Subject: Turnover station for gearbox housing cells, 20 a year

Hello,

We are fitting loading cells to one customer's gearbox plant. Each cell needs a pneumatic station with a parallel gripper that takes a housing from a conveyor, lifts it, turns it over and sets it down again. We expect to order 20 a year.

The housing weighs up to 5 kg, with its centre of mass within 25 mm of the centre between the gripping pads. We need 400 mm of lift at 300 mm/s, a 180° turn at 120°/s and jaws that move at 70 mm/s. The housing must land within 1 mm of its place.

The customer owns the pads. Each has two 10 mm holes 38 mm apart, one behind the other, with an M8 thread midway, 15 mm deep. A housing with its pads is 235 mm across. The opened fingers must clear it by 20 mm a side, and each pad needs at least 220 N. Operators change pads by hand, without tools.

The station bolts to two rows of three M10 threads, rows 140 mm apart, pitch 51 mm. At pick-up the pad centre is 250 mm above this frame and 405 mm in front of the first pair of threads. Please stay within 1,500 mm height, 650 mm depth and 45 kg. Whatever turns must stay within 240 mm of the turning axis.

The hall is dry, with light oil mist. You get air at 6 bar and 24 V DC, 9 W in all. Our controller needs a signal at both ends of every motion. If the air fails or a hose bursts, the housing must neither drop nor turn, and nothing may jump when air returns. We supply the guard and controller.

Seals, bearings and switches should be catalogue items. Our price aim is €8,000 a station.

Regards,
Cell integration team

# The design

## What 5 kg on long fingers asks for

The part hangs far in front of whatever guides it. I budget 9 kg for the carriage, 5 kg for the turning group and 3 kg for the jaws with fingers. With the part, 22 kg moves.

- **Lift:** the weight is 22 × 9.81 = 216 N. About the guides, the overhang gives (5 × 339 + 8 × 200 + 9 × 50) × 9.81 / 1,000 = 37 N m.
- **Turn:** the part's offset gives 5 × 9.81 × 0.025 = 1.2 N m.
- **Grip:** 220 N at each pad, 149 mm in front of the gripper's centre.

## Main choices

| Question | Chosen | Alternative | Why it loses |
|---|---|---|---|
| Lift cylinder | On top, pulling | Below, pushing | Its 510 mm body and 25 mm mount would put the low turning axis at 665 mm or more, not 250 |
| Lift bore | 40 mm | 32 mm, 12 mm rod | Gives 373 N after seals; about 440 N is needed while accelerating |
| Turn drive | Two racks on one pinion | One rack | 0.16 mm of tooth play at 18 mm radius is 1.0 mm at the fingers, the whole placing allowance |
| Grip drive | One piston for each jaw | One piston shared through the gear | 415 N shared is 207 N a jaw before friction, below 220 N |
| Structure | Welded box section | Casting | Needs a pattern for 20 a year |

## A lift that carries its load out in front

A 75 × 130 × 3 mm column carries two end plates, with two 25 mm shafts between them, 106 mm apart. The saddle runs in four bronze bushes whose centres are 90 mm apart in height. Each level takes 37 / 0.09 = 410 N. At a friction of 0.15 that adds 123 N, so lifting needs 339 N. Reaching 300 mm/s in 0.1 s takes another 66 N, and 38 N for the friction this adds, so about 440 N in all. The cylinder pulls with 633 N, or 570 N after seal losses.

A T-slot coupling joins rod and saddle with side float, so the guides put little side load on the rod. Screws end the stroke, and M25 absorbers slow it. The lower one takes (754 + 216) × 0.011 + ½ × 22 × 0.3² = 11.7 J, against its 20 J rating.

## A turn that ends without play

One 32 mm piston turns the part over and another turns it back, each through a rack at 18 mm pitch radius: 483 N × 0.018 = 8.7 N m, or about 7.4 N m after losses. The need is 1.2 N m for the part, about 0.8 N m for the parts above the axis and about 0.7 N m to reach 120°/s in 0.25 s, so 2.7 N m.

At each end the returning rack meets its stop screw while the other still pushes. This traps the pinion between them and takes out the tooth play.

The bearings stand 42.5 mm apart. Part and turning group load them with about 20 N m, which puts 470 N on the rear one. A 50 mm bore bearing stands at the front, where the load is highest.

## Gripping 149 mm away from the guides

Each jaw has two 14 mm shafts that run through the whole body, because a longer bush spacing lowers friction. With 153 mm between bush centres and a cautious friction of 0.25, the pad force is 0.9 × 415 / (1 + 2 × 0.25 × 149 / 153) = 251 N.

Two of the shafts are toothed and share a gear, which keeps the part centred. The pistons run in blind bores, so four mounting screws can pass through the solid middle.

Each finger is a 16 mm blade with a round pin, a diamond pin and a captive hand knob for the pad.

## Air and signals through a turning joint

Two hoses and two sensor leads pass through the hollow pinion into a slack coil behind it. Half a turn opens the coil from 24 to 29 mm radius. This avoids a rotary union and slip rings. An energy chain carries all eight moving lines to the column.

Check valves sit on the lift cylinder and on the turning gripper mount, so a burst supply hose releases neither. The short hoses from the gripper's check valve to its ports stay unprotected. The turn's checks sit in the valve terminal. The valves centre on a stop. The air returns through a soft-start valve without a coil at the terminal's inlet. The terminal's valves begin to work at 3 bar, and full flow at that point could make the first moves jump, so it is set to stay throttled up to 4.5 bar.

## Pieces for 20 stations a year

Nothing here repays a mould or die, so shapes suit plate, bar and standard cutters.

| Pieces | Material | Process and what it asks |
|---|---|---|
| Base, column, cap, pads | S235 | Laser, saw and mill; welded, then the pad faces are milled |
| End plates, saddle, rotary body, gripper, jaws, fingers | 6061-T6 | Milled and anodised; bores open to a face |
| Guide shafts | Hardened shaft steel | Cut, ground, tapped |
| Racks, pinion, toothed jaw shafts, gear | 42CrMo4 | Teeth cut from outside; pinion seats and shafts ground |
| Plain jaw shafts, rods, coupling | 42CrMo4 | Turned; running surfaces ground |
| Rack pistons, rod glands | Phosphor bronze | Turned |
| Pad pins | Tool steel O1 | Turned, hardened, ground |
| Service prop | S235 | Turned and threaded |
| Lift sensor bracket, valve panel | S355, S235 | Laser-cut; the bracket bent once |

Aluminium keeps the moving mass down. Cylinder, absorbers, bushes, bearings, O-rings, valves, lifting eyes, chain and switches are bought.

## Building and servicing it

1. Weld the column and finish both pads on it.
2. Build the slide, screw the rod into its coupling, and fix the slide to the pads.
3. Pin both racks at their timing holes, insert the pinion, pull the pins and close the caps.
4. Fit the rotary unit and gripper mount. Insert the gripper's gear with both jaws shut, then hang the gripper.
5. Add fingers, sensors and lines; set stops and absorbers at low pressure.

For service, the lift is bled down onto its stop, or onto the service prop for work under the carriage.

## Against the brief

- **5 kg, 400 mm, 180°:** met. Lifting takes about 440 of 570 N and turning 2.7 of 7.4 N m, between stops 400 mm and 180° apart.
- **300 mm/s, 120°/s, 70 mm/s:** to be tested with the throttles set.
- **Placing within 1 mm:** to be tested. Bush play gives about 0.06 / 130 × 339 + 0.06 / 59 × 149 = 0.3 mm, before bending.
- **Clearance of 20 mm a side:** met. The fingers open to 282 mm, which leaves 23.5 mm.
- **220 N a pad:** to be tested; estimate 250 N. Long fingers cost this force.
- **Pad fit and hand change:** met. The 10 mm pins are 10 mm long and 38 mm apart; the M8 hand knob midway enters 14 mm of your 15 mm thread.
- **Frame threads and pick-up point:** met, with six 11 mm holes in rows 140 mm apart at 51 mm pitch, and the pad centre at 250 and 405 mm.
- **Height 1,500 mm:** met, 1,319 mm.
- **Depth 650 mm:** met, 575 mm.
- **Turning radius 240 mm:** met, about 210 mm at the sensor plugs.
- **45 kg:** estimated at 37 to 41 kg; to be weighed.
- **6 bar, 24 V and 9 W:** met. Six 1 W coils and 0.1 A of sensors take 8.4 W.
- **End signals:** met, two for each motion. The closed-jaw sensor slides along its slot to suit the housing.
- **Air loss, burst hose, restart:** partly missed. If the air fails, trapped air holds lift, turn and grip; how long it does so with 5 kg, against seal leakage, is to be tested. Lift and grip also hold if a supply hose bursts. But a burst turn hose can let the gripper and its part swing, and a burst closing hose between the gripper and its check valve releases the grip. The turn's checks and throttles must move to the rotary unit's ports, and each closing port of the gripper needs its own pilot check with a manual bleed, which frees the jaws without air; their room has to be worked out. The restart is to be tested with your controller.
- **Oil mist:** to be tested. Exposed aluminium is anodised, and the O-rings are to be ordered in nitrile.
- **Catalogue seals, bearings and switches:** met. Gaskets under the rotary caps would have to be cut from sheet. Two 41 × 2 mm O-rings seal the air side instead, each round a bore and its air port. The other cap closes bores without pressure and has only open vents.
- **€8,000:** not costed. Prices for the made and bought pieces of 20 stations have to be added up before release. The standard cylinder, box column and tool-free processes serve it.

Three points remain. There is no rod lock, so nobody may work under a raised carriage without the service prop. This 16 mm steel bar, 420 mm long, screws upright into the bottom plate. It bears 754 + 216 = 970 N, against about 9,400 N in buckling, with the carriage let down onto it, never dropped. When the carriage is low there is no room for it under the saddle, so it parks in a second thread in the base, and it must be back there before the lift runs. A 300 mm wire lanyard, which isn't drawn, ties it to the lower pad. The slack coil's life is unproven and stays open: it needs an endurance test before release, for which we need your yearly number of cycles. The station tips unless it is bolted down. Two M8 lifting eyes on the top plate, on both sides of the lift cylinder and above the station's centre of mass, hold it upright until all six screws are tight. It hangs from a beam on two upright slings, which pass the cylinder.

One change holds up the release, and the model that follows doesn't have it yet: turn and grip must be secured against a burst hose.

design.py (build123d, millimetres) builds the pieces and their assembly, and ends with product, the parts list, where each made piece names the folder of its shop programs. Its other words: bodies: what moves as one, the first standing still; joins: how the copies of a body hold; joints: a tree, each at 0 in the pose drawn; stops: copies that meet at the end of a range; couples: gears, screws, belts and cables; followers: pushed along until they touch; cables: drawn only; order: each copy with the way it comes from, and how far; show: about six seconds of the product at work; stands: false if it is held, hung or bolted down; mounted: what a wall, door or bench holds; carries: the load of its use; yearly: how many are made in a year; spec: the ratings, loads, sizes and flows of such a product; drives: what moves each axis; tools: tool points with their payload. Part 1 of 4:

FILE: design.py
"""Pneumatic turnover station: a 400 mm lift, a 180 degree flip and a wide parallel gripper on a welded column."""

import math
from collections import namedtuple

from build123d import *


# ---------------------------------------------------------------- axes
LIFT_STROKE, FLIP_ANGLE, JAW_STROKE = 400, 180, 28
SLIDE_Y = -31
AXIS_Z = 650  # the flip axis at the top of the lift
LEAD = 0.5  # lead-in of seats, spigots and shaft ends
PRESS, SLIP = -0.02, 0.02  # reamed holes for dowels
RUN = 0.04  # taken off a spigot
GUIDE_RUN = 0.06  # ground off a shaft or rod that runs in a bush
# A sintered bush is sold over size outside and inside. Pressing closes its bore to nominal; one H7 mandrel then sizes both bushes of a shaft in line.
BUSH_TIGHT, BUSH_WIDE = 0.04, 0.03

# ---------------------------------------------------------------- column
BASE_W, BASE_L = 165, 168
BASE_T = 12
ANCHOR_D, ANCHOR_X, ANCHOR_Y, ANCHOR_PITCH = 11, 70, 35, 51  # clearance for M10
COLUMN_W, COLUMN_WALL, COLUMN_R = 75, 3, 12
COLUMN_D = 130
COLUMN_CAP_T, COLUMN_CAP_GAP = 3, 0.2
PAD_T, UPPER_PAD_W, LOWER_PAD_W, LEDGE = 16, 165, 178, 3
UPPER_PAD_H, LOWER_PAD_H, LEDGE_H = 60, 42, 12
PAD_GROOVE_W, PAD_GROOVE = 20, 10.5  # way for the lift's hoses
PAD_SCREW_X, PAD_DOWEL_X, PAD_SLOT_L = 72, 55, 12
RIVET_NUTS = {4: (6, 3.5, 9), 6: (9, 4, 12)}  # hole, where the thread begins, length as set
CLIP_W, CLIP_T, CLIP_WALL, CLIP_NECK, LEAD_D = 8, 2.4, 1.2, 6, 4  # P-clips for the leads
ANGLE_CLIP, PLATE_CLIP, MOUNT_CLIP, COIL_CLIP_X = (21, -10), (-3.5, SLIDE_Y), (52, 52), 31
GROMMET_HOLE, GROMMET_BORE, GROMMET_D, GROMMET_LIP = 40, 34, 46, 2
LOW_HOLE_Z, LOOP_HOLE_Z, HIGH_HOLE_Z = 62, 520, 682
PANEL_W, PANEL_H, PANEL_T, PANEL_HOLE = 160, 80, 4, 50
PANEL_SCREWS = [(x, z) for x in (-19, 19) for z in (-32, 32)]
VALVE_X, VALVE_W, VALVE_D, VALVE_H, VALVE_PITCH = -58, 44, 100, 78, 18
BOX_X, BOX_W, BOX_D, BOX_H = 64, 32, 40, 78
UNIT_SCREW_Z, UNIT_FOOT = 34, 8
OUTLET_Y, SOCKET_Y, PLUG_L, PLUG_SEAT, OUTLET_L = (-15, -29), (-7, -19), 18, 6, 8
ANGLE_T, ANGLE_R, ANGLE_Y, ANGLE_BACK, ANGLE_TIP = 3, 3, 10, 73, 133
ANGLE_SCREW_Y = (38, 63.5)
ANGLE_H, LIFT_SENSOR_Z = 30, 703
LIFT_SENSOR_X, LIFT_SENSOR_Y, LIFT_PLUG_ANGLE = 111, -21.5, 66

# ---------------------------------------------------------------- slide
SLIDE_W, END_D = 165, 58
END_T, END_GAP, SADDLE_H, SADDLE_BACK = 30, 35, 130, -11
SADDLE_FRONT = -59
SHAFT_X, BOLT_RECESS_D = 53, 20
SHAFT_D, SHAFT_SEAT, BOLT_RECESS = 25, 12, 8
SLIDE_BUSH_D, SLIDE_BUSH_L = 32, 40
CYLINDER_X, SHOCK_X = -25.5, 25.5
STOP_X, STOP_Y, STOP_RECESS_W = 39.5, -50.5, 14
STOP_RECESS, STOP_SCREW_L, STRIKE_D, STRIKE_L = 6, 60, 10, 20
PROP_D, PROP_L, PROP_THREAD, PROP_GROOVE = 16, 420, 11, (12, 18, 21)  # the lanyard's loop runs in the groove
PROP_PARK, LANYARD_SPOT = (-52, 111.5), (-52, -6)
EYE_X, EYE_Y = 72, -45
SHOCK_D, SHOCK_PITCH, SHOCK_TAIL_D = 25, 1.5, 21
SHOCK_THREAD, SHOCK_L, SHOCK_STROKE, SHOCK_NOSE = 62, 76, 12, 7
SHOCK_RESERVE = 1  # stroke that each absorber has left when its axis stands on the stop screw
ADAPTER_W, ADAPTER_T = 178, 19
ADAPTER_SCREWS = [(x, z) for x in (-28, 28) for z in (-46, 46)]
CARRIAGE_DOWELS = [(0, -54), (0, 54)]
CHASE_X, CHASE_W, CHASE_DEPTH = 44, 12, 12  # way for the Hall leads
WINDOW_Z, WINDOW_R = (-14, 30), 5.5  # open at the side, so that a finger reaches the flip's fittings
SIDE_GROOVE_Z, SIDE_GROOVE = (-11, 30), 9  # way for the flip's hoses and leads along the saddle's side

# ---------------------------------------------------------------- ways of the moving lines
# The gripper's four lines lie side by side in a preformed slack coil behind the pinion. The flip unwinds it by half a turn, to a radius of 29, and twists no line.
COIL_ROOM_D, COIL_R, COIL_PITCH, COIL_LEAD_IN, COIL_TURNS = 70, 24, 11, 29, 3.25
BUNDLE_D, BUNDLE_PITCH, LINE_BUSH_L, LINE_BUSH_TIGHT = 10.5, 4.4, 10, 0.3
# An energy chain carries all eight moving lines; it hangs between saddle and column and bends about an axis along y.
CHAIN_X, CHAIN_R, CHAIN_L, CHAIN_W, CHAIN_H, CHAIN_WALL = 24, 48, 370, 22, 20, 2.5
CHAIN_END_Z, CHAIN_CHEEK, CHAIN_END_SCREWS = (-26, 2), 8, [(0, -21), (0, -11)]
CHAIN_SHEET, CHAIN_FOOT_X, CHAIN_FOOT_Z, CHAIN_FOOT_W, CHAIN_SCREWS = 2, -2, -50, 18, [(4, -30), (4, -44)]

# ---------------------------------------------------------------- cylinder, bought: ISO 15552, 40 bore
BORE, ROD_D, CYL_W, CYL_CORNER, CYL_SCREW, CYL_PILOT_D = 40, 16, 55, 3.5, 19, 35
CYL_RECESS_D, CYL_RELIEF_W, CYL_RELIEF = 14, 33, 1
OVERTRAVEL = 2.5  # the stop screws end the lift, so the cylinder's stroke is 405
CYL_DEAD_L, CYL_COVER_H, CYL_NOSE, CYL_PILOT_H, CYL_THREAD, CYL_RECESS, PISTON_H = 105, 33, 22, 4, 17, 7, 31
ROD_OUT, ROD_THREAD, ROD_THREAD_L, ROD_FLATS, ROD_FLAT_L = 30, (12, 1.25), 24, 13, 6
CYL_PORT_Z, CYL_PORT_DEPTH, NEEDLE_X = 14, 12, -17  # G1/4 ports and captive cushion needles face the rear, above the column
FLUTE_W, FLUTE_DEPTH, T_MOUTH, T_W, T_LIP, T_DEPTH = 22, 3, 5, 8, 1.5, 4  # barrel profile
SWITCH_W, SWITCH_T = 15, 6
SWITCH_L, SWITCH_Z = 28, 6
CYL_MOUNT_H, CYL_SPIGOT_D, CYL_SPIGOT_H, ROD_HOLE = 25, 32, 5, 24
LIFT_VALVE_W, LIFT_VALVE_H, LIFT_VALVE_FOOT, LIFT_VALVE_T, LIFT_INLET_X, LIFT_INLET = 24, 40, 12, 19, 5, 9.5
# The floating coupling: a headed stud in the saddle hangs in a T-slot under the rod, free by 1 mm each way across and 0.1 along.
STUD_L, STUD_COLLAR, STUD_NECK, STUD_HEAD, STUD_FLATS = 16, (18, 6), (8, 6), (14, 5), 16
SOCKET_D, SOCKET_LIP, SOCKET_THREAD, SOCKET_FLATS, SOCKET_FLAT_L, FLOAT, FLOAT_ALONG, JAM_NUT_H = 22, 5, 14, 19, 12, 1, 0.1, 6

# ---------------------------------------------------------------- outboard flag
FLAG_X, FLAG_Y, FLAG_ROD_D, FLAG_ROD_L, COLLAR_D = 114, -37.5, 10, 190, 24
ARM_W, ARM_TIP = 25, -28
ARM_T, ARM_HEEL, ARM_FOOT_W, ARM_FOOT_X, ARM_R, COLLAR_H = 12, -109, 24, 62, 5.5, 10
ARM_SCREWS = [(70, -97), (83, -97)]
RING_AF, RING_BORE, RING_MOUTH, RING_ANGLE = 55, 32, 36, 16
RING_H, RING_SCREWS = 18, [(-6.5, -21), (6.5, -21)]

# ---------------------------------------------------------------- rotary unit
ROTARY_L, ROTARY_T, ROTARY_EDGE, ROTARY_CAP_T = 182, 51, 2.5, 17
ROTARY_H, RACK_BORE = 130, 32
# In the stop cap, one O-ring surrounds each bore together with its air port. The air presses it against the outside of its groove.
CAP_SEAL_Z, CAP_SEAL_D, CAP_SEAL_GROOVE = 24, 45, (39.6, 0, 1.6)
FLIP_MODULE, FLIP_TEETH, FLIP_BACKLASH = 1.5, 24, 0.08
RACK_W, RACK_L, RACK_GAPS = 20, 92, 18
TIMING_D, TIMING_X = 4, 18  # two setting pins hold the racks square and at 0 degrees while the pinion goes in
RACK_PISTON_D, RACK_PISTON_H, RACK_STUD_L, RACK_MAGNET = 31.92, 12, 12, (20, 30, 3)
PISTON_SEAL_ROOT, PISTON_SEAL_W, SPANNER_HOLES = 27.8, 3.4, [(-10, 0), (10, 0)]
CAP_SCREWS = [(y, z) for y in (-16, 16) for z in (-54, 0, 54)]
ROTARY_SCREWS = [(x, z) for x in (-58, 58) for z in (-54, 54)]
FLIP_PORT_X, FLIP_PORT_Z, FEED_D, FEED_END, VENT_END, FEED_DEPTH = 78, 6.5, 3, 14, 11, 4
FRONT_BEARING, FRONT_SEAT, REAR_BEARING, REAR_SEAT = (50, 65, 7), 6, (25, 37, 7), 48.5  # 61810 and 61805
RING_ROOM_D, RING_ROOM, GEAR_ROOM_D, TAIL_HOLE = 56, 11.5, 41, 33.5
CLAMP_RING_D, CLAMP_RING_BORE, CLAMP_RING_T = 54, 30.4, 5
END_PLAY = 0.3  # where a second face must not bear: retainer and clamp ring press on the bearing's rings alone
NOSE_D, NOSE_L, PINION_FACE, PINION_NECK_D, HOLLOW_D, NOSE_PCD = 30, 17, 26, 28, 15, 22.5
RETAINER_D, RETAINER_BORE, RETAINER_T, RETAINER_PCD, RETAINER_ANGLE = 86, 61, 5, 76, 22.5
TABLE_D, TABLE_T, TABLE_GAP, TABLE_EDGE, TABLE_GROOVE = 128, 18.5, 1, 1, (120, 6, 10)
TABLE_RECESS_D, TABLE_RECESS, TABLE_PILOT_D, TABLE_PILOT_H = 88, 5, 40, 3
TABLE_PCD, TABLE_SCREW_ANGLE = 104, 35
SLEEVE_D, SLEEVE_L, SLEEVE_END_D, SLEEVE_END_L, SLEEVE_FLATS, SLEEVE_FLAT_L = 38, 65.5, 32, 16, 34, 16
SLEEVE_THREAD, SLEEVE_HOLE = 44, 58
KM5_D, KM5_H, KM5_SLOT, KM5_SLOT_DEPTH = 38, 7, 5, 2
STOP_WASHER_D, STOP_WASHER_T = 24, 1.5
HALL_X, HALL_L, HALL_T = 81.5, 27, 6.5
HALL_H, HALL_SCREWS = 18, [(-8, 4.5), (4, 4.5)]

# ---------------------------------------------------------------- gripper
MOUNT_W, MOUNT_L = 139, 114
MOUNT_TOP, MOUNT_BOTTOM, MOUNT_BACK_T, MOUNT_TOP_T, RIB_W, RIB_R = 76, -64, 16, 14, 56, 11
RIB_PLAIN, RIB_REAMED = 18, 12  # of the screw and dowel holes, from below
GRIPPER_Y, GRIPPER_L, GRIPPER_W, GRIPPER_EDGE = -221, 175, 64, 2
SENSOR_GROOVE_Y, SENSOR_GROOVE_W = 26, 3
GRIPPER_SCREWS = [(x, y) for x in (-19, 19) for y in (-9.5, 9.5)]
GRIPPER_DOWELS = [(-19, 0), (19, 0)]
GRIPPER_H, GRIP_BORE, GRIP_WEB, CROSS_D, CLOSE_PORT_X = 76, 32, 26, 8, 68
JAW_SHAFT_D, JAW_SHAFT_Y, JAW_SHAFT_SEAT, JAW_BUSH_D, JAW_BUSH_L = 14, 21, 20, 18, 22
JAW_SHAFT_TIGHT, JAW_SHAFT_PILOT, JAW_ROD_SEAT = 0.04, 5, 13  # each shaft is pressed into its jaw
KEY_FLAT, KEY_FLAT_L, KEY_D, KEY_L, KEY_X = 5.5, 19, 4, 20, 4  # a flat on a cross pin clocks each rack shaft before its press fit begins
GRIP_VALVE_W, GRIP_VALVE_T, GRIP_VALVE_H, GRIP_VALVE_Z, GRIP_VALVE_SCREW = 40, 16, 26, -49, (15, -7)
GRIP_INLET_X, GRIP_INLET, GRIP_OUTLET_X = 5, 9.5, (-10, 0)
SYNC_MODULE, SYNC_TEETH, SYNC_BACKLASH, SYNC_OFFSET, SYNC_GAPS = 1, 30, 0.05, 5.5, range(-3, 13)
SYNC_FACE, SYNC_LIP, SYNC_BEARING, SYNC_ROOM_D, SYNC_ROOM, SYNC_BOSS_D, SYNC_BOSS_H = 8.5, 1, (8, 22, 7), 34, 16, 11, 2  # 608
COVER_D, COVER_T, COVER_SPIGOT, COVER_PIN_L, COVER_SCREWS = 56, 4, 4, 12, [(-22.5, 0), (22.5, 0)]
GRIP_PISTON_D, GRIP_PISTON_H, GRIP_PISTON_GAP, GRIP_ROD_D, GRIP_STUD_L = 31.8, 12, 0.5, 12, 11
GLAND_D, GLAND_PITCH, GLAND_THREAD, GLAND_SEAT, GLAND_SPIGOT, GLAND_NOSE_D = 36, 1.5, 7.5, 11, 7, 24
GLAND_GROOVE, ROD_GROOVES = (28.8, 13, 15.7), [(15.4, 2.5, 5.2), (15.4, 14, 16.7)]
JAW_T, TARGET_X, TARGET_D, TARGET_L, TARGET_HEAD, TARGET_THREAD = 25.5, 13, 13, 20, 5.5, 11  # the target is an ISO 7379 8 x 20 shoulder screw
JAW_H, FINGER_SCREWS, FINGER_DOWELS = 80, [(-22, 0), (22, 0)], [(0, -24), (0, 24)]
FINGER_T, FINGER_L, FINGER_HEAD, FINGER_R, KNOB_FROM_TIP, PIN_PITCH = 16, 218, 67, 10, 37, 38
BLADE_H, CLIP_ROOM_W, CLIP_ROOM = 44, 14, 3
# The two pins and the knob take a gripping pad, which is changed by hand with the air off. The work meets the pad, not them.
PIN_D, PIN_H, PIN_TAPER, PIN_TIP_D, PIN_SHANK_D, DIAMOND_W, DIAMOND_LAND = 10, 10, 3, 8.4, 6, 8, 3
PIN_SHANK_L, PIN_FILLET = 10, 0.5
KNOB_D, KNOB_H, KNOB_NECK_D, KNOB_NECK_H, KNOB_STEM, KNOB_EDGE = 30, 12, 16, 12, 30, 1
KNOB_GROOVE, KNOB_THREAD = (6, -14, -13.2), 14  # an E-clip keeps the knob captive
BRACKET_L, BRACKET_W, BRACKET_X, BRACKET_Y, SLOT_L, SLOT_W, SLOT_X = 101, 32, 47.5, -195.5, 64, 13, 112
BRACKET_SCREWS = [(57, -9.5), (57, 9.5)]
BRACKET_T = 12
JAW_FLAG_X, JAW_FLAG_Y = (-111.5, -78), (-211, -191.5)
JAW_FLAG_T, JAW_FLAG_SCREWS = 3, [(7, 14.5), (18, 14.5)]
LAND_W, LAND_L, LAND_H, LAND_LAP = 7, 10, 16, 1  # the sensor sees only this land, whose edge passes its axis 1 mm before the jaw is shut
CLOSED_SENSOR_X, CLOSED_PLUG_ANGLE, OPEN_PLUG_ANGLE = -96, 116, 76.5
SENSOR_D, SENSOR_L, SENSOR_TIP_D, SENSOR_TIP, PLUG_D, PLUG_H, PLUG_OUTLET_Z, PLUG_OUTLET, LEAD_STUB = 12, 60, 10.5, 5, 15, 31, 23.5, 32, 80
SENSOR_GAP, SENSOR_NUT_D, SENSOR_NUT_H, PLUG_THREAD = 1.5, 16, 4, 8
BEND = 3.3  # radius of hoses and leads, in diameters
ELBOW_AXIS, ELBOW_BRANCH, LIFT_ELBOW_AXIS, LIFT_ELBOW_BRANCH, STRAIGHT_L = 5, 15, 13, 22, 14

# ---------------------------------------------------------------- sizes that follow
TOP_PLATE_Z = AXIS_Z + SADDLE_H / 2 + END_GAP
BOTTOM_PLATE_Z = AXIS_Z - LIFT_STROKE - SADDLE_H / 2 - END_GAP
COLUMN_TOP = TOP_PLATE_Z + END_T
LEDGE_Z = BOTTOM_PLATE_Z - END_T
SHAFT_L = TOP_PLATE_Z - BOTTOM_PLATE_Z + 2 * SHAFT_SEAT
CYL_Z = COLUMN_TOP + CYL_MOUNT_H
CYL_STROKE = LIFT_STROKE + 2 * OVERTRAVEL
CYL_L = CYL_DEAD_L + CYL_STROKE
CYL_ROOM_Z = (CYL_DEAD_L - PISTON_H) / 2
ROD_SHOULDER_Z = CYL_Z - ROD_OUT - OVERTRAVEL
STUD_HEAD_Z = STUD_COLLAR[1] + STUD_NECK[1]
SOCKET_Z = AXIS_Z + SADDLE_H / 2 + STUD_HEAD_Z - SOCKET_LIP
SOCKET_L = ROD_SHOULDER_Z - ROD_THREAD_L + SOCKET_THREAD - SOCKET_Z
CHAIN_Y = (SADDLE_BACK + PAD_T) / 2
CHAIN_INSIDE = CHAIN_R - CHAIN_H / 2
FIXED_CHAIN_Z = AXIS_Z - LIFT_STROKE / 2
ADAPTER_FRONT = SADDLE_FRONT - ADAPTER_T
ROTARY_Y = ADAPTER_FRONT - ROTARY_T / 2
ROTARY_END = ROTARY_L / 2 + ROTARY_CAP_T
PINION_R = FLIP_MODULE * FLIP_TEETH / 2
RACK_LINE = RACK_W / 2 - FLIP_MODULE
RACK_Z = PINION_R + RACK_LINE
RACK_TRAVEL = math.radians(FLIP_ANGLE) * PINION_R
RACK_STOP = RACK_L / 2 + RACK_PISTON_H + RACK_TRAVEL / 2
BEARING_PROUD = FRONT_BEARING[2] - FRONT_SEAT
GEAR_DEPTH = FRONT_SEAT + CLAMP_RING_T
TABLE_FACE = ROTARY_Y - ROTARY_T / 2 - TABLE_GAP - TABLE_T
HUB_END = TABLE_T + FRONT_BEARING[2] - END_PLAY
NOSE_SEAT = TABLE_T + FRONT_BEARING[2] + CLAMP_RING_T - NOSE_L
SYNC_R = SYNC_MODULE * SYNC_TEETH / 2
JAW_SHAFT_Z = SYNC_R + SYNC_OFFSET
JAW_FACE = GRIPPER_L / 2 + JAW_T
JAW_SHAFT_L = JAW_SHAFT_SEAT + GRIPPER_L + JAW_T - 1
GRIP_PISTON_X = GRIP_WEB + GRIP_PISTON_GAP
GRIP_ROD_L = GRIPPER_L / 2 + JAW_ROD_SEAT - GRIP_PISTON_X - GRIP_PISTON_H
GLAND_L = GRIPPER_L / 2 - GRIP_PISTON_X - GRIP_PISTON_H - JAW_STROKE
FINGER_TIP = GRIPPER_W / 2 - FINGER_L
KNOB_Y = FINGER_TIP + KNOB_FROM_TIP
OPEN_SENSOR_X = GRIPPER_L / 2 + TARGET_X + JAW_STROKE

# ---------------------------------------------------------------- holes, as tables that the machines share
WAYS = {"+X": (1, 0, 0), "-X": (-1, 0, 0), "+Y": (0, 1, 0), "-Y": (0, -1, 0), "+Z": (0, 0, 1), "-Z": (0, 0, -1)}
PITCH = {3: 0.5, 4: 0.7, 5: 0.8, 6: 1, 8: 1.25, 10: 1.5, 12: 1.75}
CLEARANCE = {3: 3.4, 4: 4.5, 5: 5.5, 6: 6.6, 8: 9, 10: 11}
HEAD = {3: (5.5, 2.5), 4: (7, 3), 5: (8.5, 4), 6: (10, 5), 8: (13, 6), 10: (16, 8)}  # ISO 4762: diameter, key
COUNTERBORE = {4: (8, 4.5), 5: (10, 5.5), 6: (11, 7), 8: (14, 9), 10: (18, 10.5)}
G14 = (13.16, 1.337)
POINT = math.tan(math.radians(20))  # a 140 degree drill's point, per mm of radius
Holes = namedtuple("Holes", "kind up at d depth through pitch drilled", defaults=(False, 0, 0))


def on(up, level, spots):
    """Points on the face that looks along up. Spots are (y, z), (x, z) or (x, y)."""
    k = "XYZ".index(up[1])
    return [(*spot[:k], level, *spot[k:]) for spot in spots]


def drilled(up, level, spots, d, depth, through=False):
    return Holes("drill", up, on(up, level, spots), d, depth, through)


def recessed(up, level, spots, d, depth):
    return Holes("flat", up, on(up, level, spots), d, depth)


def tapped(up, level, spots, d, depth, through=False, pitch=None, drill=None):
    pitch = pitch or PITCH[d]
    return Holes("tap", up, on(up, level, spots), d, depth, through, pitch, drill or depth + 2.5 * pitch)


def reamed(up, level, spots, d, depth, through=False):
    return Holes("ream", up, on(up, level, spots), d, depth, through, 0, depth + 1)


def bored(up, level, spots, d, depth, through=False):
    return Holes("bore", up, on(up, level, spots), d, depth, through)


def counterbored(up, level, spots, screw, thickness):
    return [recessed(up, level, spots, *COUNTERBORE[screw]), drilled(up, level, spots, CLEARANCE[screw], thickness, True)]


def countersunk(up, level, spots, screw, thickness):
    return [Holes("sink", up, on(up, level, spots), 2.24 * screw, 1.12 * screw), drilled(up, level, spots, CLEARANCE[screw], thickness, True)]


def core(holes):
    """The drill that goes before a tap or a reamer."""
    return round((holes.d - holes.pitch) * 10 + 0.01) / 10 if holes.pitch else round(holes.d * 2) / 2 - 0.2


def hole_section(h):
    r = h.d / 2
    if h.kind == "sink":
        return [(0, 0), (r, 0), (0, -r)]
    wall = [(0, 0), *([(r + LEAD, 0), (r, -LEAD)] if h.kind in ("ream", "bore") else [(r, 0)]), (r, -h.depth)]
    if h.kind == "thread":
        return wall + [(core(h) / 2, -h.depth), (core(h) / 2, -h.drilled), (0, -h.drilled)]
    if h.through or h.kind in ("flat", "bore"):
        return wall + [(0, -h.depth)]
    if h.kind == "drill":
        return wall + [(0, -h.depth - r * POINT)]
    r, run_out = core(h) / 2, min(h.depth + 2.5 * h.pitch, h.drilled - 0.1)
    return wall + [(r, -run_out), (r, -h.drilled), (0, -h.drilled - r * POINT)]


def at(point, way="+Z", spin=0):
    """The place whose z axis points along way, turned about it by spin."""
    return Plane(point, x_dir=(0, 1, 0) if way[1] == "X" else (1, 0, 0), z_dir=WAYS[way]).location * Rot(0, 0, spin)


def section(points):
    """A half section about z, from (radius, z)."""
    with BuildSketch(Plane.XZ) as sketch:
        Polygon(*points, align=None)
    return sketch.sketch


def cut_holes(table):
    for holes in table:
        tool = Solid.revolve(section(hole_section(holes)).face(), 360, Axis.Z)
        with Locations(*[at(point, holes.up) for point in holes.at]):
            add(tool, mode=Mode.SUBTRACT)


def stepped(start, *steps, edge=LEAD, inside=False):
    """A turned contour as (diameter, z), from steps (diameter, z of its end[, its own chamfer]); corners that stand out are chamfered."""
    points, sign = [], -1 if inside else 1
    for k, (d, end, *own) in enumerate(steps):
        sides = [steps[j][0] if 0 <= j < len(steps) else (1e3 if inside else 0) for j in (k - 1, k + 1)]
        a, b = [min(*own or [edge], sign * (d - other) / 2) if d and sign * (d - other) > 0.3 else 0 for other in sides]
        points += [(d - 2 * sign * a, start)] * bool(a) + [(d, start + a), (d, end - b)] + [(d - 2 * sign * b, end)] * bool(b)
        start = end
    return [p for k, p in enumerate(points) if k == 0 or math.dist(p, points[k - 1]) > 1e-6]


def turned(outside, inside=None):
    """The half section between an outside and an inside contour."""
    inside = inside or [(0, outside[0][1]), (0, outside[-1][1])]
    return section([(d / 2, z) for d, z in outside + inside[::-1]])


def cut_grooves(grooves, reach):
    """Grooves (root diameter, from, to) that open toward the diameter reach."""
    for root, a, b in grooves:
        revolve(section([(root / 2, a), (reach / 2, a), (reach / 2, b), (root / 2, b)]), Axis.Z, mode=Mode.SUBTRACT)


def outline(corners, plane=Plane.XY):
    """A sketch from corners (u, v) or (u, v, radius)."""
    with BuildSketch() as sketch:
        Polygon(*[c[:2] for c in corners], align=None)
        for u, v, radius in [c for c in corners if len(c) == 3]:
            fillet(sketch.vertices().sort_by_distance((u, v, 0))[0], radius)
    return plane * sketch.sketch


def rectangle(u0, u1, v0, v1, radius=None):
    return [(u, v, radius) if radius else (u, v) for u, v in ((u0, v0), (u1, v0), (u1, v1), (u0, v1))]


def octagon(w, h, corner):
    a, b = w / 2, h / 2
    return [(corner - a, -b), (a - corner, -b), (a, corner - b), (a, b - corner), (a - corner, b), (corner - a, b), (-a, b - corner), (-a, corner - b)]


def block(x0, x1, y0, y1, z0, z1, mode=Mode.ADD):
    with Locations(((x0 + x1) / 2, (y0 + y1) / 2, (z0 + z1) / 2)):
        Box(abs(x1 - x0), abs(y1 - y0), abs(z1 - z0), mode=mode)


def post(d, length, place=Location(), mode=Mode.ADD):
    with Locations(place):
        Cylinder(d / 2, length, align=(Align.CENTER, Align.CENTER, Align.MIN), mode=mode)


def polar(radius, *angles):
    return [(radius * math.cos(math.radians(a)), radius * math.sin(math.radians(a))) for a in angles]


def gear_outline(module, teeth, backlash, z):
    """Involute spur teeth of 20 degrees, with a gap on +x."""
    pitch, pressure = module * teeth / 2, math.radians(20)
    base, root, tip = pitch * math.cos(pressure), pitch - 1.25 * module, pitch + module

    def half(radius):
        angle = math.acos(min(base / radius, 1))
        return math.degrees((math.pi * module / 2 - backlash) / (2 * pitch) + math.tan(pressure) - pressure - math.tan(angle) + angle)

    radii = [base + (tip - base) * k / 4 for k in range(5)]
    with BuildSketch(Plane.XY.offset(z)) as sketch:
        with BuildLine():
            for middle in [(k + 0.5) * 360 / teeth for k in range(teeth)]:
                rise, fall = [[polar(r, middle + side * half(r))[0] for r in radii] for side in (-1, 1)]
                foot, heel, floor, onward = polar(root, middle - half(base), middle + half(base), middle + 180 / teeth, middle + 360 / teeth - half(base))
                Line(foot, rise[0])
                Spline(*rise)
                ThreePointArc(rise[-1], polar(tip, middle)[0], fall[-1])
                Spline(*fall[::-1])
                Line(fall[0], heel)
                ThreePointArc(heel, floor, onward)
        make_face()
    return sketch.sketch


def rack_gap(module, backlash):
    """One tooth gap about its pitch point, as (along, up)."""
    half, slope = math.pi * module / 4 + backlash / 2, math.tan(math.radians(20))
    low, high = half - 1.25 * module * slope, half + 2 * module * slope
    return [(-low, -1.25 * module), (low, -1.25 * module), (high, 2 * module), (-high, 2 * module)]


# ================================================================ column
ANCHORS = [(x, ANCHOR_Y + k * ANCHOR_PITCH) for x in (-ANCHOR_X, ANCHOR_X) for k in range(3)]
BASE_OUTLINE = rectangle(-BASE_W / 2, BASE_W / 2, 0, BASE_L)
BASE_HOLES = [drilled("+Z", BASE_T, ANCHORS, ANCHOR_D, BASE_T, True), tapped("+Z", BASE_T, [PROP_PARK], 10, BASE_T, True)]


def make_base_plate():
    with BuildPart() as plate:
        extrude(outline(BASE_OUTLINE), BASE_T)
        cut_holes(BASE_HOLES)
    return plate.part


GROMMETS = [(0, z) for z in (LOW_HOLE_Z, LOOP_HOLE_Z, HIGH_HOLE_Z)]
PANEL_SPOTS = [(x, LOW_HOLE_Z + z) for x, z in PANEL_SCREWS]
FIXED_CHAIN_SPOTS = [(CHAIN_X - x, FIXED_CHAIN_Z + z) for x, z in CHAIN_SCREWS]
ANGLE_SPOTS = [(y, LIFT_SENSOR_Z) for y in ANGLE_SCREW_Y]


def for_rivet_nuts(up, level, spots, screw):
    hole = RIVET_NUTS[screw][0]
    return [Holes("sink", up, on(up, level, spots), hole + 2 * LEAD, LEAD), drilled(up, level, spots, hole, COLUMN_WALL, True)]


COLUMN_HOLES = [
    drilled("-Y", 0, GROMMETS, GROMMET_HOLE, COLUMN_WALL, True),
    *for_rivet_nuts("-Y", 0, PANEL_SPOTS, 6),
    *for_rivet_nuts("-Y", 0, FIXED_CHAIN_SPOTS, 4),
    *for_rivet_nuts("+X", COLUMN_W / 2, [(y - PAD_T, z) for y, z in ANGLE_SPOTS], 6),
]


def make_column():
    with BuildPart() as column:
        with BuildSketch(Plane.XY.offset(BASE_T)):
            with Locations((0, COLUMN_D / 2)):
                RectangleRounded(COLUMN_W, COLUMN_D, COLUMN_R)
                RectangleRounded(COLUMN_W - 2 * COLUMN_WALL, COLUMN_D - 2 * COLUMN_WALL, COLUMN_R - COLUMN_WALL, mode=Mode.SUBTRACT)
        extrude(amount=COLUMN_TOP - BASE_T)
        cut_holes(COLUMN_HOLES)
    return column.part


CAP_INSET = COLUMN_WALL + COLUMN_CAP_GAP
COLUMN_CAP_OUTLINE = rectangle(CAP_INSET - COLUMN_W / 2, COLUMN_W / 2 - CAP_INSET, CAP_INSET - COLUMN_D / 2, COLUMN_D / 2 - CAP_INSET, COLUMN_R - CAP_INSET)


def make_column_cap():
    with BuildPart() as cap:
        extrude(outline(COLUMN_CAP_OUTLINE), COLUMN_CAP_T)
    return cap.part


def pad_spots(x, z):
    return [(-x, z), (x, z)]


def pad_holes(z):
    return counterbored("+Y", PAD_T, pad_spots(PAD_SCREW_X, z), 10, PAD_T)


# The slide stands on the lower pad's ledge; one dowel in an upright slot of the upper pad sets it sideways.
PAD_SLOT_W = 8 + RUN
UPPER_PAD_OUTLINE = rectangle(-UPPER_PAD_W / 2, UPPER_PAD_W / 2, -UPPER_PAD_H, 0)
PAD_GROOVE_X = (CYLINDER_X - PAD_GROOVE_W / 2, CYLINDER_X + PAD_GROOVE_W / 2)
UPPER_PAD_HOLES = pad_holes(-END_T / 2)
LOWER_PAD_HOLES = pad_holes(END_T / 2) + [drilled("+Y", PAD_T, [LANYARD_SPOT], 5, PAD_T + LEDGE, True)]


def make_upper_pad():
    with BuildPart() as pad:
        extrude(outline(UPPER_PAD_OUTLINE, Plane.XZ), PAD_T, dir=(0, 1, 0))
        with BuildSketch(Plane.XZ):
            with Locations((PAD_DOWEL_X, -END_T / 2)):
                SlotOverall(PAD_SLOT_L, PAD_SLOT_W, rotation=90)
        extrude(amount=-PAD_T, mode=Mode.SUBTRACT)
        block(*PAD_GROOVE_X, 0, PAD_GROOVE, -UPPER_PAD_H, 0, Mode.SUBTRACT)
        cut_holes(UPPER_PAD_HOLES)
    return pad.part


def make_lower_pad():
    with BuildPart() as pad:
        block(-LOWER_PAD_W / 2, LOWER_PAD_W / 2, 0, PAD_T, -LEDGE_H, LOWER_PAD_H - LEDGE_H)
        block(-LOWER_PAD_W / 2, LOWER_PAD_W / 2, -LEDGE, 0, -LEDGE_H, 0)
        cut_holes(LOWER_PAD_HOLES)
    return pad.part


ANGLE_HOLES = [
    drilled("+X", ANGLE_T, [(y - ANGLE_Y, 0) for y in ANGLE_SCREW_Y], CLEARANCE[6], ANGLE_T, True),
    tapped("-Y", 0, [(LIFT_SENSOR_X - COLUMN_W / 2, 0)], SENSOR_D, ANGLE_T, True, 1),
    tapped("-Y", 0, [ANGLE_CLIP], 4, ANGLE_T, True),
]


def make_lift_sensor_bracket():
    long, short = ANGLE_TIP - COLUMN_W / 2, ANGLE_BACK - ANGLE_Y
    with BuildPart() as bracket:
        extrude(outline([(0, 0, ANGLE_R + ANGLE_T), (long, 0), (long, ANGLE_T), (ANGLE_T, ANGLE_T, ANGLE_R), (ANGLE_T, short), (0, short)]), ANGLE_H / 2, both=True)
        cut_holes(ANGLE_HOLES)
    return bracket.part


PANEL_OUTLINE = rectangle(-PANEL_W / 2, PANEL_W / 2, -PANEL_H / 2, PANEL_H / 2, 4)
UNIT_SPOTS = [(x, z) for x in (VALVE_X, BOX_X) for z in (-UNIT_SCREW_Z, UNIT_SCREW_Z)]
PANEL_CUTS = [drilled("+Z", PANEL_T, [(0, 0)], PANEL_HOLE, PANEL_T, True), drilled("+Z", PANEL_T, PANEL_SCREWS, CLEARANCE[6], PANEL_T, True)]
PANEL_HOLES = [tapped("+Z", PANEL_T, UNIT_SPOTS, 4, PANEL_T, True)]


def make_valve_panel():
    with BuildPart() as panel:
        extrude(outline(PANEL_OUTLINE), PANEL_T)
        cut_holes(PANEL_CUTS + PANEL_HOLES)
    return panel.part


# The chain's bracket and end lie about the middle of its bend, so that half a turn about z makes the fixed pair of the moving one.
CHAIN_FACE = SADDLE_BACK - CHAIN_Y
CHAIN_FOOT = [
    (CHAIN_INSIDE, CHAIN_END_Z[1]), (CHAIN_FOOT_X, CHAIN_END_Z[1]), (CHAIN_FOOT_X, CHAIN_FOOT_Z), (CHAIN_FOOT_X + CHAIN_FOOT_W, CHAIN_FOOT_Z),
    (CHAIN_INSIDE - 3 * CHAIN_SHEET, CHAIN_END_Z[0]), (CHAIN_INSIDE, CHAIN_END_Z[0])]
CHAIN_BRACKET_HOLES = [
    drilled("-Y", CHAIN_FACE, CHAIN_SCREWS, CLEARANCE[4], CHAIN_SHEET, True),
    tapped("+X", CHAIN_INSIDE, CHAIN_END_SCREWS, 3, CHAIN_SHEET, True),
]


def make_chain_bracket():
    x, y, t = CHAIN_INSIDE, CHAIN_FACE, CHAIN_SHEET
    with BuildPart() as bracket:
        extrude(outline([(CHAIN_FOOT_X, y), (x, y, 2 * t), (x, CHAIN_W / 2), (x - t, CHAIN_W / 2), (x - t, y + t, t), (CHAIN_FOOT_X, y + t)]), -CHAIN_FOOT_Z, both=True)
        extrude(outline(CHAIN_FOOT, Plane.XZ), CHAIN_W, both=True, mode=Mode.INTERSECT)
        cut_holes(CHAIN_BRACKET_HOLES)
    return bracket.part


# ================================================================ slide
SHAFTS = [(-SHAFT_X, SLIDE_Y), (SHAFT_X, SLIDE_Y)]
CYL_SCREWS = [(x, y) for x in (-CYL_SCREW, CYL_SCREW) for y in (-CYL_SCREW, CYL_SCREW)]


def under_cylinder(spots):
    return [(CYLINDER_X + x, SLIDE_Y + y) for x, y in spots]


def end_plate_holes(side):
    """The holes that both end plates have. The saddle's side is z = 0, and the plate lies toward side."""
    outer, inner, middle = ("+Z", "-Z")[::side] + (side * END_T / 2,)
    return [
        bored(inner, 0, SHAFTS, SHAFT_D, SHAFT_SEAT),
        recessed(outer, side * END_T, SHAFTS, BOLT_RECESS_D, BOLT_RECESS),
        drilled(inner, 0, SHAFTS, CLEARANCE[8], END_T, True),
        tapped(inner, 0, [(SHOCK_X, SLIDE_Y)], SHOCK_D, END_T, True, SHOCK_PITCH),
        tapped(inner, 0, [(STOP_X, STOP_Y)], 8, END_T - STOP_RECESS, True),
        tapped("-Y", -END_D, [(SHOCK_X, middle)], 6, END_D + SLIDE_Y - SHOCK_D / 2 + 1, True),
        tapped("+Y", 0, pad_spots(PAD_SCREW_X, middle), 10, 22),
    ]


BOTTOM_PLATE_HOLES = end_plate_holes(-1) + [tapped("+Z", 0, under_cylinder([(0, 0)]), 10, 13)]  # for the service prop
TOP_PLATE_HOLES = end_plate_holes(1) + [
    reamed("+Y", 0, [(PAD_DOWEL_X, END_T / 2)], 8 + PRESS, 10),
    tapped("-Z", 0, [PLATE_CLIP], 4, 11),
    tapped("+Z", END_T, pad_spots(EYE_X, EYE_Y), 8, 16),
    bored("+Z", END_T, under_cylinder([(0, 0)]), CYL_SPIGOT_D, CYL_SPIGOT_H + LEAD),
    drilled("+Z", END_T, under_cylinder([(0, 0)]), ROD_HOLE, END_T, True),
    drilled("+Z", END_T, under_cylinder(CYL_SCREWS), CLEARANCE[6], END_T, True),
]


def end_plate(side, holes):
    with BuildPart() as plate:
        block(-SLIDE_W / 2, SLIDE_W / 2, -END_D, 0, 0, side * END_T)
        with BuildSketch(Plane.XY.offset(side * END_T)):
            SlotCenterPoint((STOP_X, -END_D), (STOP_X, STOP_Y), STOP_RECESS_W)
        extrude(amount=-side * STOP_RECESS, mode=Mode.SUBTRACT)
        cut_holes(holes)
    return plate.part


def make_top_plate():
    return end_plate(1, TOP_PLATE_HOLES)


def make_bottom_plate():
    return end_plate(-1, BOTTOM_PLATE_HOLES)


GUIDE_SHAFT = stepped(0, (SHAFT_D - GUIDE_RUN, SHAFT_L))
GUIDE_SHAFT_HOLES = [tapped("-Z", 0, [(0, 0)], 8, 18), tapped("+Z", SHAFT_L, [(0, 0)], 8, 18)]


def make_guide_shaft():
    with BuildPart() as shaft:
        revolve(turned(GUIDE_SHAFT), Axis.Z)
        cut_holes(GUIDE_SHAFT_HOLES)
    return shaft.part


MOVING_CHAIN_SPOTS = [(CHAIN_X + x, z) for x, z in CHAIN_SCREWS]
COIL_CLIP = (COIL_CLIP_X, COIL_R + BUNDLE_D / 2 + CLIP_NECK)
STRIKES = [(STOP_X, STOP_Y), (SHOCK_X, SLIDE_Y)]
SADDLE_HOLES = [
    bored("+Z", SADDLE_H / 2, SHAFTS, SLIDE_BUSH_D, SADDLE_H, True),
    Holes("sink", "-Z", on("-Z", -SADDLE_H / 2, SHAFTS), SLIDE_BUSH_D + 2 * LEAD, LEAD),
    tapped("+Z", SADDLE_H / 2, under_cylinder([(0, 0)]), 10, 20),
    bored("+Z", SADDLE_H / 2, STRIKES, STRIKE_D + PRESS, STRIKE_L),
    bored("-Z", -SADDLE_H / 2, STRIKES, STRIKE_D + PRESS, STRIKE_L),
    tapped("-Y", SADDLE_FRONT, ADAPTER_SCREWS, 8, 17),
    reamed("-Y", SADDLE_FRONT, CARRIAGE_DOWELS, 8 + PRESS, 11),
    drilled("-Y", SADDLE_FRONT, [(0, 0)], COIL_ROOM_D, SADDLE_BACK - SADDLE_FRONT, True),
    Holes("sink", "+Y", on("+Y", SADDLE_BACK, [(0, 0)]), COIL_ROOM_D + 2 * LEAD, LEAD),
    tapped("+Y", SADDLE_BACK, [*MOVING_CHAIN_SPOTS, COIL_CLIP], 4, 10),
]


def make_saddle():
    with BuildPart() as saddle:
        block(-SLIDE_W / 2, SLIDE_W / 2, SADDLE_FRONT, SADDLE_BACK, -SADDLE_H / 2, SADDLE_H / 2)
        block(SLIDE_W / 2 - SIDE_GROOVE, SLIDE_W / 2, SADDLE_FRONT, SADDLE_BACK, *SIDE_GROOVE_Z, Mode.SUBTRACT)
        cut_holes(SADDLE_HOLES)
    return saddle.part


WINDOW_LEFT, WINDOW_RIGHT = CHASE_X - CHASE_W / 2, ADAPTER_W / 2 + 2 * WINDOW_R
ADAPTER_WINDOW = rectangle(WINDOW_LEFT, WINDOW_RIGHT, *WINDOW_Z, WINDOW_R)
ADAPTER_HOLES = [
    *counterbored("-Y", -ADAPTER_T, ADAPTER_SCREWS, 8, ADAPTER_T),
    tapped("-Y", -ADAPTER_T, ROTARY_SCREWS, 8, ADAPTER_T, True),
    reamed("-Y", -ADAPTER_T, CARRIAGE_DOWELS, 8 + SLIP, ADAPTER_T, True),
    drilled("-Y", -ADAPTER_T, [(0, 0)], COIL_ROOM_D, ADAPTER_T, True),
]


def make_adapter_plate():
    with BuildPart() as plate:
        block(-ADAPTER_W / 2, ADAPTER_W / 2, -ADAPTER_T, 0, -ROTARY_H / 2, ROTARY_H / 2)
        extrude(outline(ADAPTER_WINDOW, Plane.XZ), ADAPTER_T, mode=Mode.SUBTRACT)
        block(CHASE_X - CHASE_W / 2, CHASE_X + CHASE_W / 2, -ADAPTER_T, CHASE_DEPTH - ADAPTER_T, -ROTARY_H / 2, 0, Mode.SUBTRACT)
        cut_holes(ADAPTER_HOLES)
    return plate.part


# ================================================================ the cylinder's mount and coupling
CYL_OUTLINE = octagon(CYL_W, CYL_W, CYL_CORNER)
CYL_SPIGOT = stepped(-CYL_SPIGOT_H, (CYL_SPIGOT_D - RUN, LEAD))
CYL_MOUNT_HOLES = [
    bored("+Z", CYL_MOUNT_H, [(0, 0)], CYL_PILOT_D, CYL_NOSE + LEAD),
    drilled("+Z", CYL_MOUNT_H, [(0, 0)], ROD_HOLE, CYL_MOUNT_H + CYL_SPIGOT_H, True),
    drilled("+Z", CYL_MOUNT_H, CYL_SCREWS, CLEARANCE[6], CYL_MOUNT_H, True),
]


def make_cylinder_mount():
    with BuildPart() as mount:
        extrude(outline(CYL_OUTLINE), CYL_MOUNT_H)
        revolve(turned(CYL_SPIGOT), Axis.Z)
        cut_holes(CYL_MOUNT_HOLES)
    return mount.part


def cut_flats(across, z0, z1):
    for side in (-1, 1):
        block(side * across / 2, side * across, -across, across, z0, z1, Mode.SUBTRACT)


STUD_TOP = STUD_HEAD_Z + STUD_HEAD[1]
COUPLING_STUD = stepped(-STUD_L, (10, 0), (*STUD_COLLAR, 0), (STUD_HEAD[0], STUD_TOP))
STUD_RELIEF, STUD_GROOVE = (7.7, -3, 0), (STUD_NECK[0], STUD_COLLAR[1], STUD_HEAD_Z)


def make_coupling_stud():
    with BuildPart() as stud:
        revolve(turned(COUPLING_STUD), Axis.Z)
        cut_grooves([STUD_RELIEF, STUD_GROOVE], STUD_COLLAR[0])
        cut_flats(STUD_FLATS, -STUD_L, STUD_COLLAR[1])
    return stud.part


COUPLING_SOCKET = stepped(0, (SOCKET_D, SOCKET_L))
SOCKET_MOUTH, SOCKET_SLOT, SOCKET_ROOF = STUD_NECK[0] + 2 * FLOAT, STUD_HEAD[0] + 2 * FLOAT, SOCKET_LIP + STUD_HEAD[1] + FLOAT_ALONG
COUPLING_SOCKET_HOLES = [tapped("+Z", SOCKET_L, [(0, 0)], ROD_THREAD[0], SOCKET_THREAD + 3, pitch=ROD_THREAD[1])]


def make_coupling_socket():
    with BuildPart() as socket:
        revolve(turned(COUPLING_SOCKET), Axis.Z)
        block(-SOCKET_MOUTH / 2, SOCKET_MOUTH / 2, -SOCKET_D, SOCKET_D, 0, SOCKET_LIP, Mode.SUBTRACT)
        block(-SOCKET_SLOT / 2, SOCKET_SLOT / 2, -SOCKET_D, SOCKET_D, SOCKET_LIP, SOCKET_ROOF, Mode.SUBTRACT)
        cut_flats(SOCKET_FLATS, SOCKET_L - SOCKET_FLAT_L, SOCKET_L)
        cut_holes(COUPLING_SOCKET_HOLES)
    return socket.part


# The service prop screws into the bottom plate under the raised saddle, and parks in the base. Its wire lanyard isn't drawn.
SERVICE_PROP = stepped(-PROP_THREAD, (10, 0), (PROP_D, PROP_L))


def make_service_prop():
    with BuildPart() as prop:
        revolve(turned(SERVICE_PROP), Axis.Z)
        cut_grooves([STUD_RELIEF, PROP_GROOVE], PROP_D)
    return prop.part


# ================================================================ outboard flag
ARM_OUTLINE = [(u - FLAG_X, v - FLAG_Y, *r) for u, v, *r in [
    (ARM_FOOT_X, ARM_HEEL), (FLAG_X + ARM_W / 2, ARM_HEEL), (FLAG_X + ARM_W / 2, ARM_TIP), (FLAG_X - ARM_W / 2, ARM_TIP),
    (FLAG_X - ARM_W / 2, ARM_HEEL + ARM_FOOT_W, ARM_R), (ARM_FOOT_X, ARM_HEEL + ARM_FOOT_W)]]
ARM_HOLES = [
    reamed("+Z", 0, [(0, 0)], FLAG_ROD_D + SLIP, ARM_T, True),
    drilled("+Z", 0, RING_SCREWS, CLEARANCE[5], ARM_T, True),
    drilled("+Z", 0, [(x - FLAG_X, y - FLAG_Y) for x, y in ARM_SCREWS], CLEARANCE[6], ARM_T, True),
    tapped("+X", ARM_W / 2, [(0, -ARM_T / 2)], 5, (ARM_W - FLAG_ROD_D) / 2 + 1, True),
]


def make_flag_arm():
    with BuildPart() as arm:
        extrude(outline(ARM_OUTLINE), -ARM_T)
        cut_holes(ARM_HOLES)
    return arm.part


def nut_cone(af, height):
    """The turned contour that takes the corners off a hexagon at 30 degrees."""
    drop = 0.1 * af * math.tan(math.radians(30))
    return [(af - 0.2, 0), (1.2 * af - 0.2, drop), (1.2 * af - 0.2, height - drop), (af - 0.2, height)]


GUARD_BORE = stepped(0, (RING_BORE, RING_H), edge=(RING_MOUTH - RING_BORE) / 2, inside=True)
GUARD_SPOTS = [(Rot(0, 0, -RING_ANGLE) * Pos(*spot)).position for spot in RING_SCREWS]
GUARD_HOLES = [tapped("-Z", 0, [(p.X, p.Y) for p in GUARD_SPOTS], 5, 10)]


def make_guard_ring():
    with BuildPart() as ring:
        with BuildSketch():
            RegularPolygon(RING_AF / 2, 6, major_radius=False)
        extrude(amount=RING_H)
        revolve(turned(nut_cone(RING_AF, RING_H), GUARD_BORE), Axis.Z, mode=Mode.INTERSECT)
        cut_holes(GUARD_HOLES)
    return ring.part


# ================================================================ rotary unit
ROTARY_OUTLINE = octagon(ROTARY_T, ROTARY_H, ROTARY_EDGE)
RACK_BORES = [(0, -RACK_Z), (0, RACK_Z)]
FEEDS = [(0, -FLIP_PORT_Z), (0, FLIP_PORT_Z)]
FLIP_PORTS = [(FLIP_PORT_X, z) for _, z in FEEDS]
TIMING_SPOTS = [(side * (RACK_TRAVEL / 2 - TIMING_X), -side * RACK_Z) for side in (-1, 1)]
RETAINER_SCREWS = polar(RETAINER_PCD / 2, RETAINER_ANGLE, 180 - RETAINER_ANGLE, 180 + RETAINER_ANGLE, -RETAINER_ANGLE)
HALL_SPOTS = [(HALL_X + x, side * (RACK_Z + z)) for side in (-1, 1) for x, z in HALL_SCREWS]

ROTARY_HOLES = [
    bored("+X", ROTARY_L / 2, RACK_BORES, RACK_BORE, ROTARY_L / 2, True),
    bored("-X", -ROTARY_L / 2, RACK_BORES, RACK_BORE, ROTARY_L / 2, True),
    tapped("+X", ROTARY_L / 2, CAP_SCREWS, 6, 13),
    tapped("-X", -ROTARY_L / 2, CAP_SCREWS, 6, 13),
    drilled("+X", ROTARY_L / 2, FEEDS, FEED_D, ROTARY_L / 2 - FLIP_PORT_X),
    tapped("+Y", ROTARY_T / 2, FLIP_PORTS, 5, 6),
    drilled("+Y", ROTARY_T / 2, FLIP_PORTS, 2.5, ROTARY_T / 2 + 1),
    drilled("+Y", ROTARY_T / 2, TIMING_SPOTS, TIMING_D, (ROTARY_T - RACK_BORE) / 2 + 1),
    reamed("+Y", ROTARY_T / 2, CARRIAGE_DOWELS, 8 + SLIP, 11),
    bored("-Y", -ROTARY_T / 2, [(0, 0)], FRONT_BEARING[1], FRONT_SEAT),
    recessed("-Y", -ROTARY_T / 2, [(0, 0)], RING_ROOM_D, RING_ROOM),
    recessed("-Y", -ROTARY_T / 2, [(0, 0)], GEAR_ROOM_D, REAR_SEAT - REAR_BEARING[2]),
    bored("-Y", REAR_SEAT - REAR_BEARING[2] - ROTARY_T / 2, [(0, 0)], REAR_BEARING[1], REAR_BEARING[2] + END_PLAY),
    drilled("-Y", -ROTARY_T / 2, [(0, 0)], TAIL_HOLE, ROTARY_T, True),
    *counterbored("-Y", -ROTARY_T / 2, ROTARY_SCREWS, 8, ROTARY_T),
    tapped("-Y", -ROTARY_T / 2, RETAINER_SCREWS, 4, 8.5),
    tapped("-Y", -ROTARY_T / 2, HALL_SPOTS, 3, 6.5),
    tapped("-Z", -ROTARY_H / 2, [(x, y - ROTARY_Y) for x, y in ARM_SCREWS], 6, 15),
]


def make_rotary_body():
    with BuildPart() as body:
        extrude(outline(ROTARY_OUTLINE, Plane.YZ), ROTARY_L / 2, both=True)
        cut_holes(ROTARY_HOLES)
    return body.part


# The caps lie with the face that meets the body on z = 0; x runs across the unit's thickness and y along its height.
FEED_GROOVES = [((0, side * FLIP_PORT_Z), (0, side * FEED_END)) for side in (-1, 1)]
VENT_GROOVES = [((0, side * FLIP_PORT_Z), (0, side * VENT_END)) for side in (-1, 1)]
CAP_SEALS = [(0, -CAP_SEAL_Z), (0, CAP_SEAL_Z)]
CAP_HOLES = counterbored("+Z", ROTARY_CAP_T, CAP_SCREWS, 6, ROTARY_CAP_T)
STOP_CAP_HOLES = CAP_HOLES + [tapped("+Z", ROTARY_CAP_T, RACK_BORES, 12, ROTARY_CAP_T, True)]
DAMPER_CAP_HOLES = CAP_HOLES + [
    tapped("+Z", ROTARY_CAP_T, RACK_BORES, SHOCK_D, ROTARY_CAP_T, True, SHOCK_PITCH),
    drilled("+Z", ROTARY_CAP_T, FEEDS, 2, ROTARY_CAP_T, True),
]


def rotary_cap(holes, grooves):
    with BuildPart() as cap:
        extrude(outline(ROTARY_OUTLINE), ROTARY_CAP_T)
        chamfer(cap.faces().sort_by(Axis.Z)[-1].edges(), ROTARY_EDGE)
        for a, b in grooves:
            with BuildSketch():
                SlotCenterPoint((0, (a[1] + b[1]) / 2), b, FEED_D)
            extrude(amount=FEED_DEPTH, mode=Mode.SUBTRACT)
        cut_holes(holes)
    return cap.part


def make_stop_cap():
    with BuildPart() as cap:
        add(rotary_cap(STOP_CAP_HOLES, FEED_GROOVES))
        with BuildSketch():
            with Locations(*CAP_SEALS):
                Circle(CAP_SEAL_D / 2)
                Circle(CAP_SEAL_GROOVE[0] / 2, mode=Mode.SUBTRACT)
        extrude(amount=CAP_SEAL_GROOVE[2], mode=Mode.SUBTRACT)
    return cap.part


def make_damper_cap():
    return rotary_cap(DAMPER_CAP_HOLES, VENT_GROOVES)


RACK_HOLES = [tapped("+X", RACK_L / 2, [(0, 0)], 8, RACK_STUD_L + 2), tapped("-X", -RACK_L / 2, [(0, 0)], 8, RACK_STUD_L + 2)]
RACK_TIMING_HOLES = [drilled("+Y", RACK_W / 2, pad_spots(TIMING_X, 0), TIMING_D, RACK_W, True)]


def make_rack():
    with BuildPart() as rack:
        Box(RACK_L, RACK_W, RACK_W)
        with BuildSketch(Plane.XZ):
            with Locations((0, RACK_LINE)), GridLocations(math.pi * FLIP_MODULE, 0, RACK_GAPS, 1):
                Polygon(*rack_gap(FLIP_MODULE, FLIP_BACKLASH), align=None)
        extrude(amount=RACK_W, both=True, mode=Mode.SUBTRACT)
        cut_holes(RACK_HOLES + RACK_TIMING_HOLES)
    return rack.part


RACK_PISTON = stepped(-RACK_STUD_L, (8, 0), (RACK_MAGNET[0] - 0.2, RACK_MAGNET[2] + END_PLAY), (RACK_PISTON_D, RACK_PISTON_H))
RACK_PISTON_SEAL = (PISTON_SEAL_ROOT, 6.5, 6.5 + PISTON_SEAL_W)
RACK_PISTON_RELIEF = (6.2, -2.5, 0)
RACK_PISTON_HOLES = [drilled("+Z", RACK_PISTON_H, SPANNER_HOLES, 3, 3)]


def make_rack_piston():
    with BuildPart() as piston:
        revolve(turned(RACK_PISTON), Axis.Z)
        cut_grooves([RACK_PISTON_SEAL, RACK_PISTON_RELIEF], RACK_BORE)
        cut_holes(RACK_PISTON_HOLES)
    return piston.part


# The pinion and the turntable lie along z toward the rear; the pinion's shoulder and the table's face are z = 0.
JOURNAL_Z = REAR_SEAT - REAR_BEARING[2] - GEAR_DEPTH
PINION_TIP_D = 2 * (PINION_R + FLIP_MODULE)
PINION = stepped(-NOSE_L, (NOSE_D - RUN, 0), (PINION_TIP_D, PINION_FACE), (PINION_NECK_D, JOURNAL_Z), (REAR_BEARING[0] + 0.01, JOURNAL_Z + REAR_BEARING[2] + 1))
PINION_BORE = stepped(-NOSE_L, (HOLLOW_D, PINION[-1][1]), inside=True)
NOSE_SCREWS, NOSE_DOWELS = polar(NOSE_PCD / 2, 30, 150, 210, 330), polar(NOSE_PCD / 2, 90, 270)
PINION_HOLES = [tapped("-Z", -NOSE_L, NOSE_SCREWS, 4, 10.5), reamed("-Z", -NOSE_L, NOSE_DOWELS, 4 + PRESS, 8)]


def make_pinion():
    with BuildPart() as pinion:
        extrude(gear_outline(FLIP_MODULE, FLIP_TEETH, FLIP_BACKLASH, -NOSE_L), PINION[-1][1] + NOSE_L)
        revolve(turned([(d + 0.02 * (d == PINION_TIP_D), z) for d, z in PINION], PINION_BORE), Axis.Z, mode=Mode.INTERSECT)
        cut_holes(PINION_HOLES)
    return pinion.part


TURNTABLE = stepped(-TABLE_PILOT_H, (TABLE_PILOT_D - RUN, 0), (TABLE_D, TABLE_T, TABLE_EDGE), (FRONT_BEARING[0] + 0.01, HUB_END))
TURNTABLE_BORE = stepped(-TABLE_PILOT_H, (HOLLOW_D, NOSE_SEAT - END_PLAY), (NOSE_D, HUB_END), inside=True)
TABLE_SCREWS = polar(TABLE_PCD / 2, TABLE_SCREW_ANGLE, 180 - TABLE_SCREW_ANGLE, 180 + TABLE_SCREW_ANGLE, -TABLE_SCREW_ANGLE)
TABLE_DOWEL = TABLE_PCD / 2
TURNTABLE_HOLES = [
    tapped("-Z", 0, TABLE_SCREWS, 8, TABLE_T, True),
    reamed("-Z", 0, [(0, TABLE_DOWEL)], 6 + PRESS, 10),
    drilled("-Z", 0, RETAINER_SCREWS, 10, TABLE_T - TABLE_RECESS, True),
    drilled("-Z", -TABLE_PILOT_H, NOSE_SCREWS, CLEARANCE[4], TABLE_PILOT_H + NOSE_SEAT, True),
    reamed("-Z", -TABLE_PILOT_H, NOSE_DOWELS, 4 + SLIP, TABLE_PILOT_H + NOSE_SEAT, True),
]


def make_turntable():
    with BuildPart() as table:
        revolve(turned(TURNTABLE, TURNTABLE_BORE), Axis.Z)
        cut_grooves([TABLE_GROOVE], TABLE_D)
        cut_grooves([(CLAMP_RING_D, TABLE_T - TABLE_RECESS, TABLE_T)], TABLE_RECESS_D)
        cut_holes(TURNTABLE_HOLES)
    return table.part


RETAINER = stepped(0, (RETAINER_D, RETAINER_T), edge=0.3)
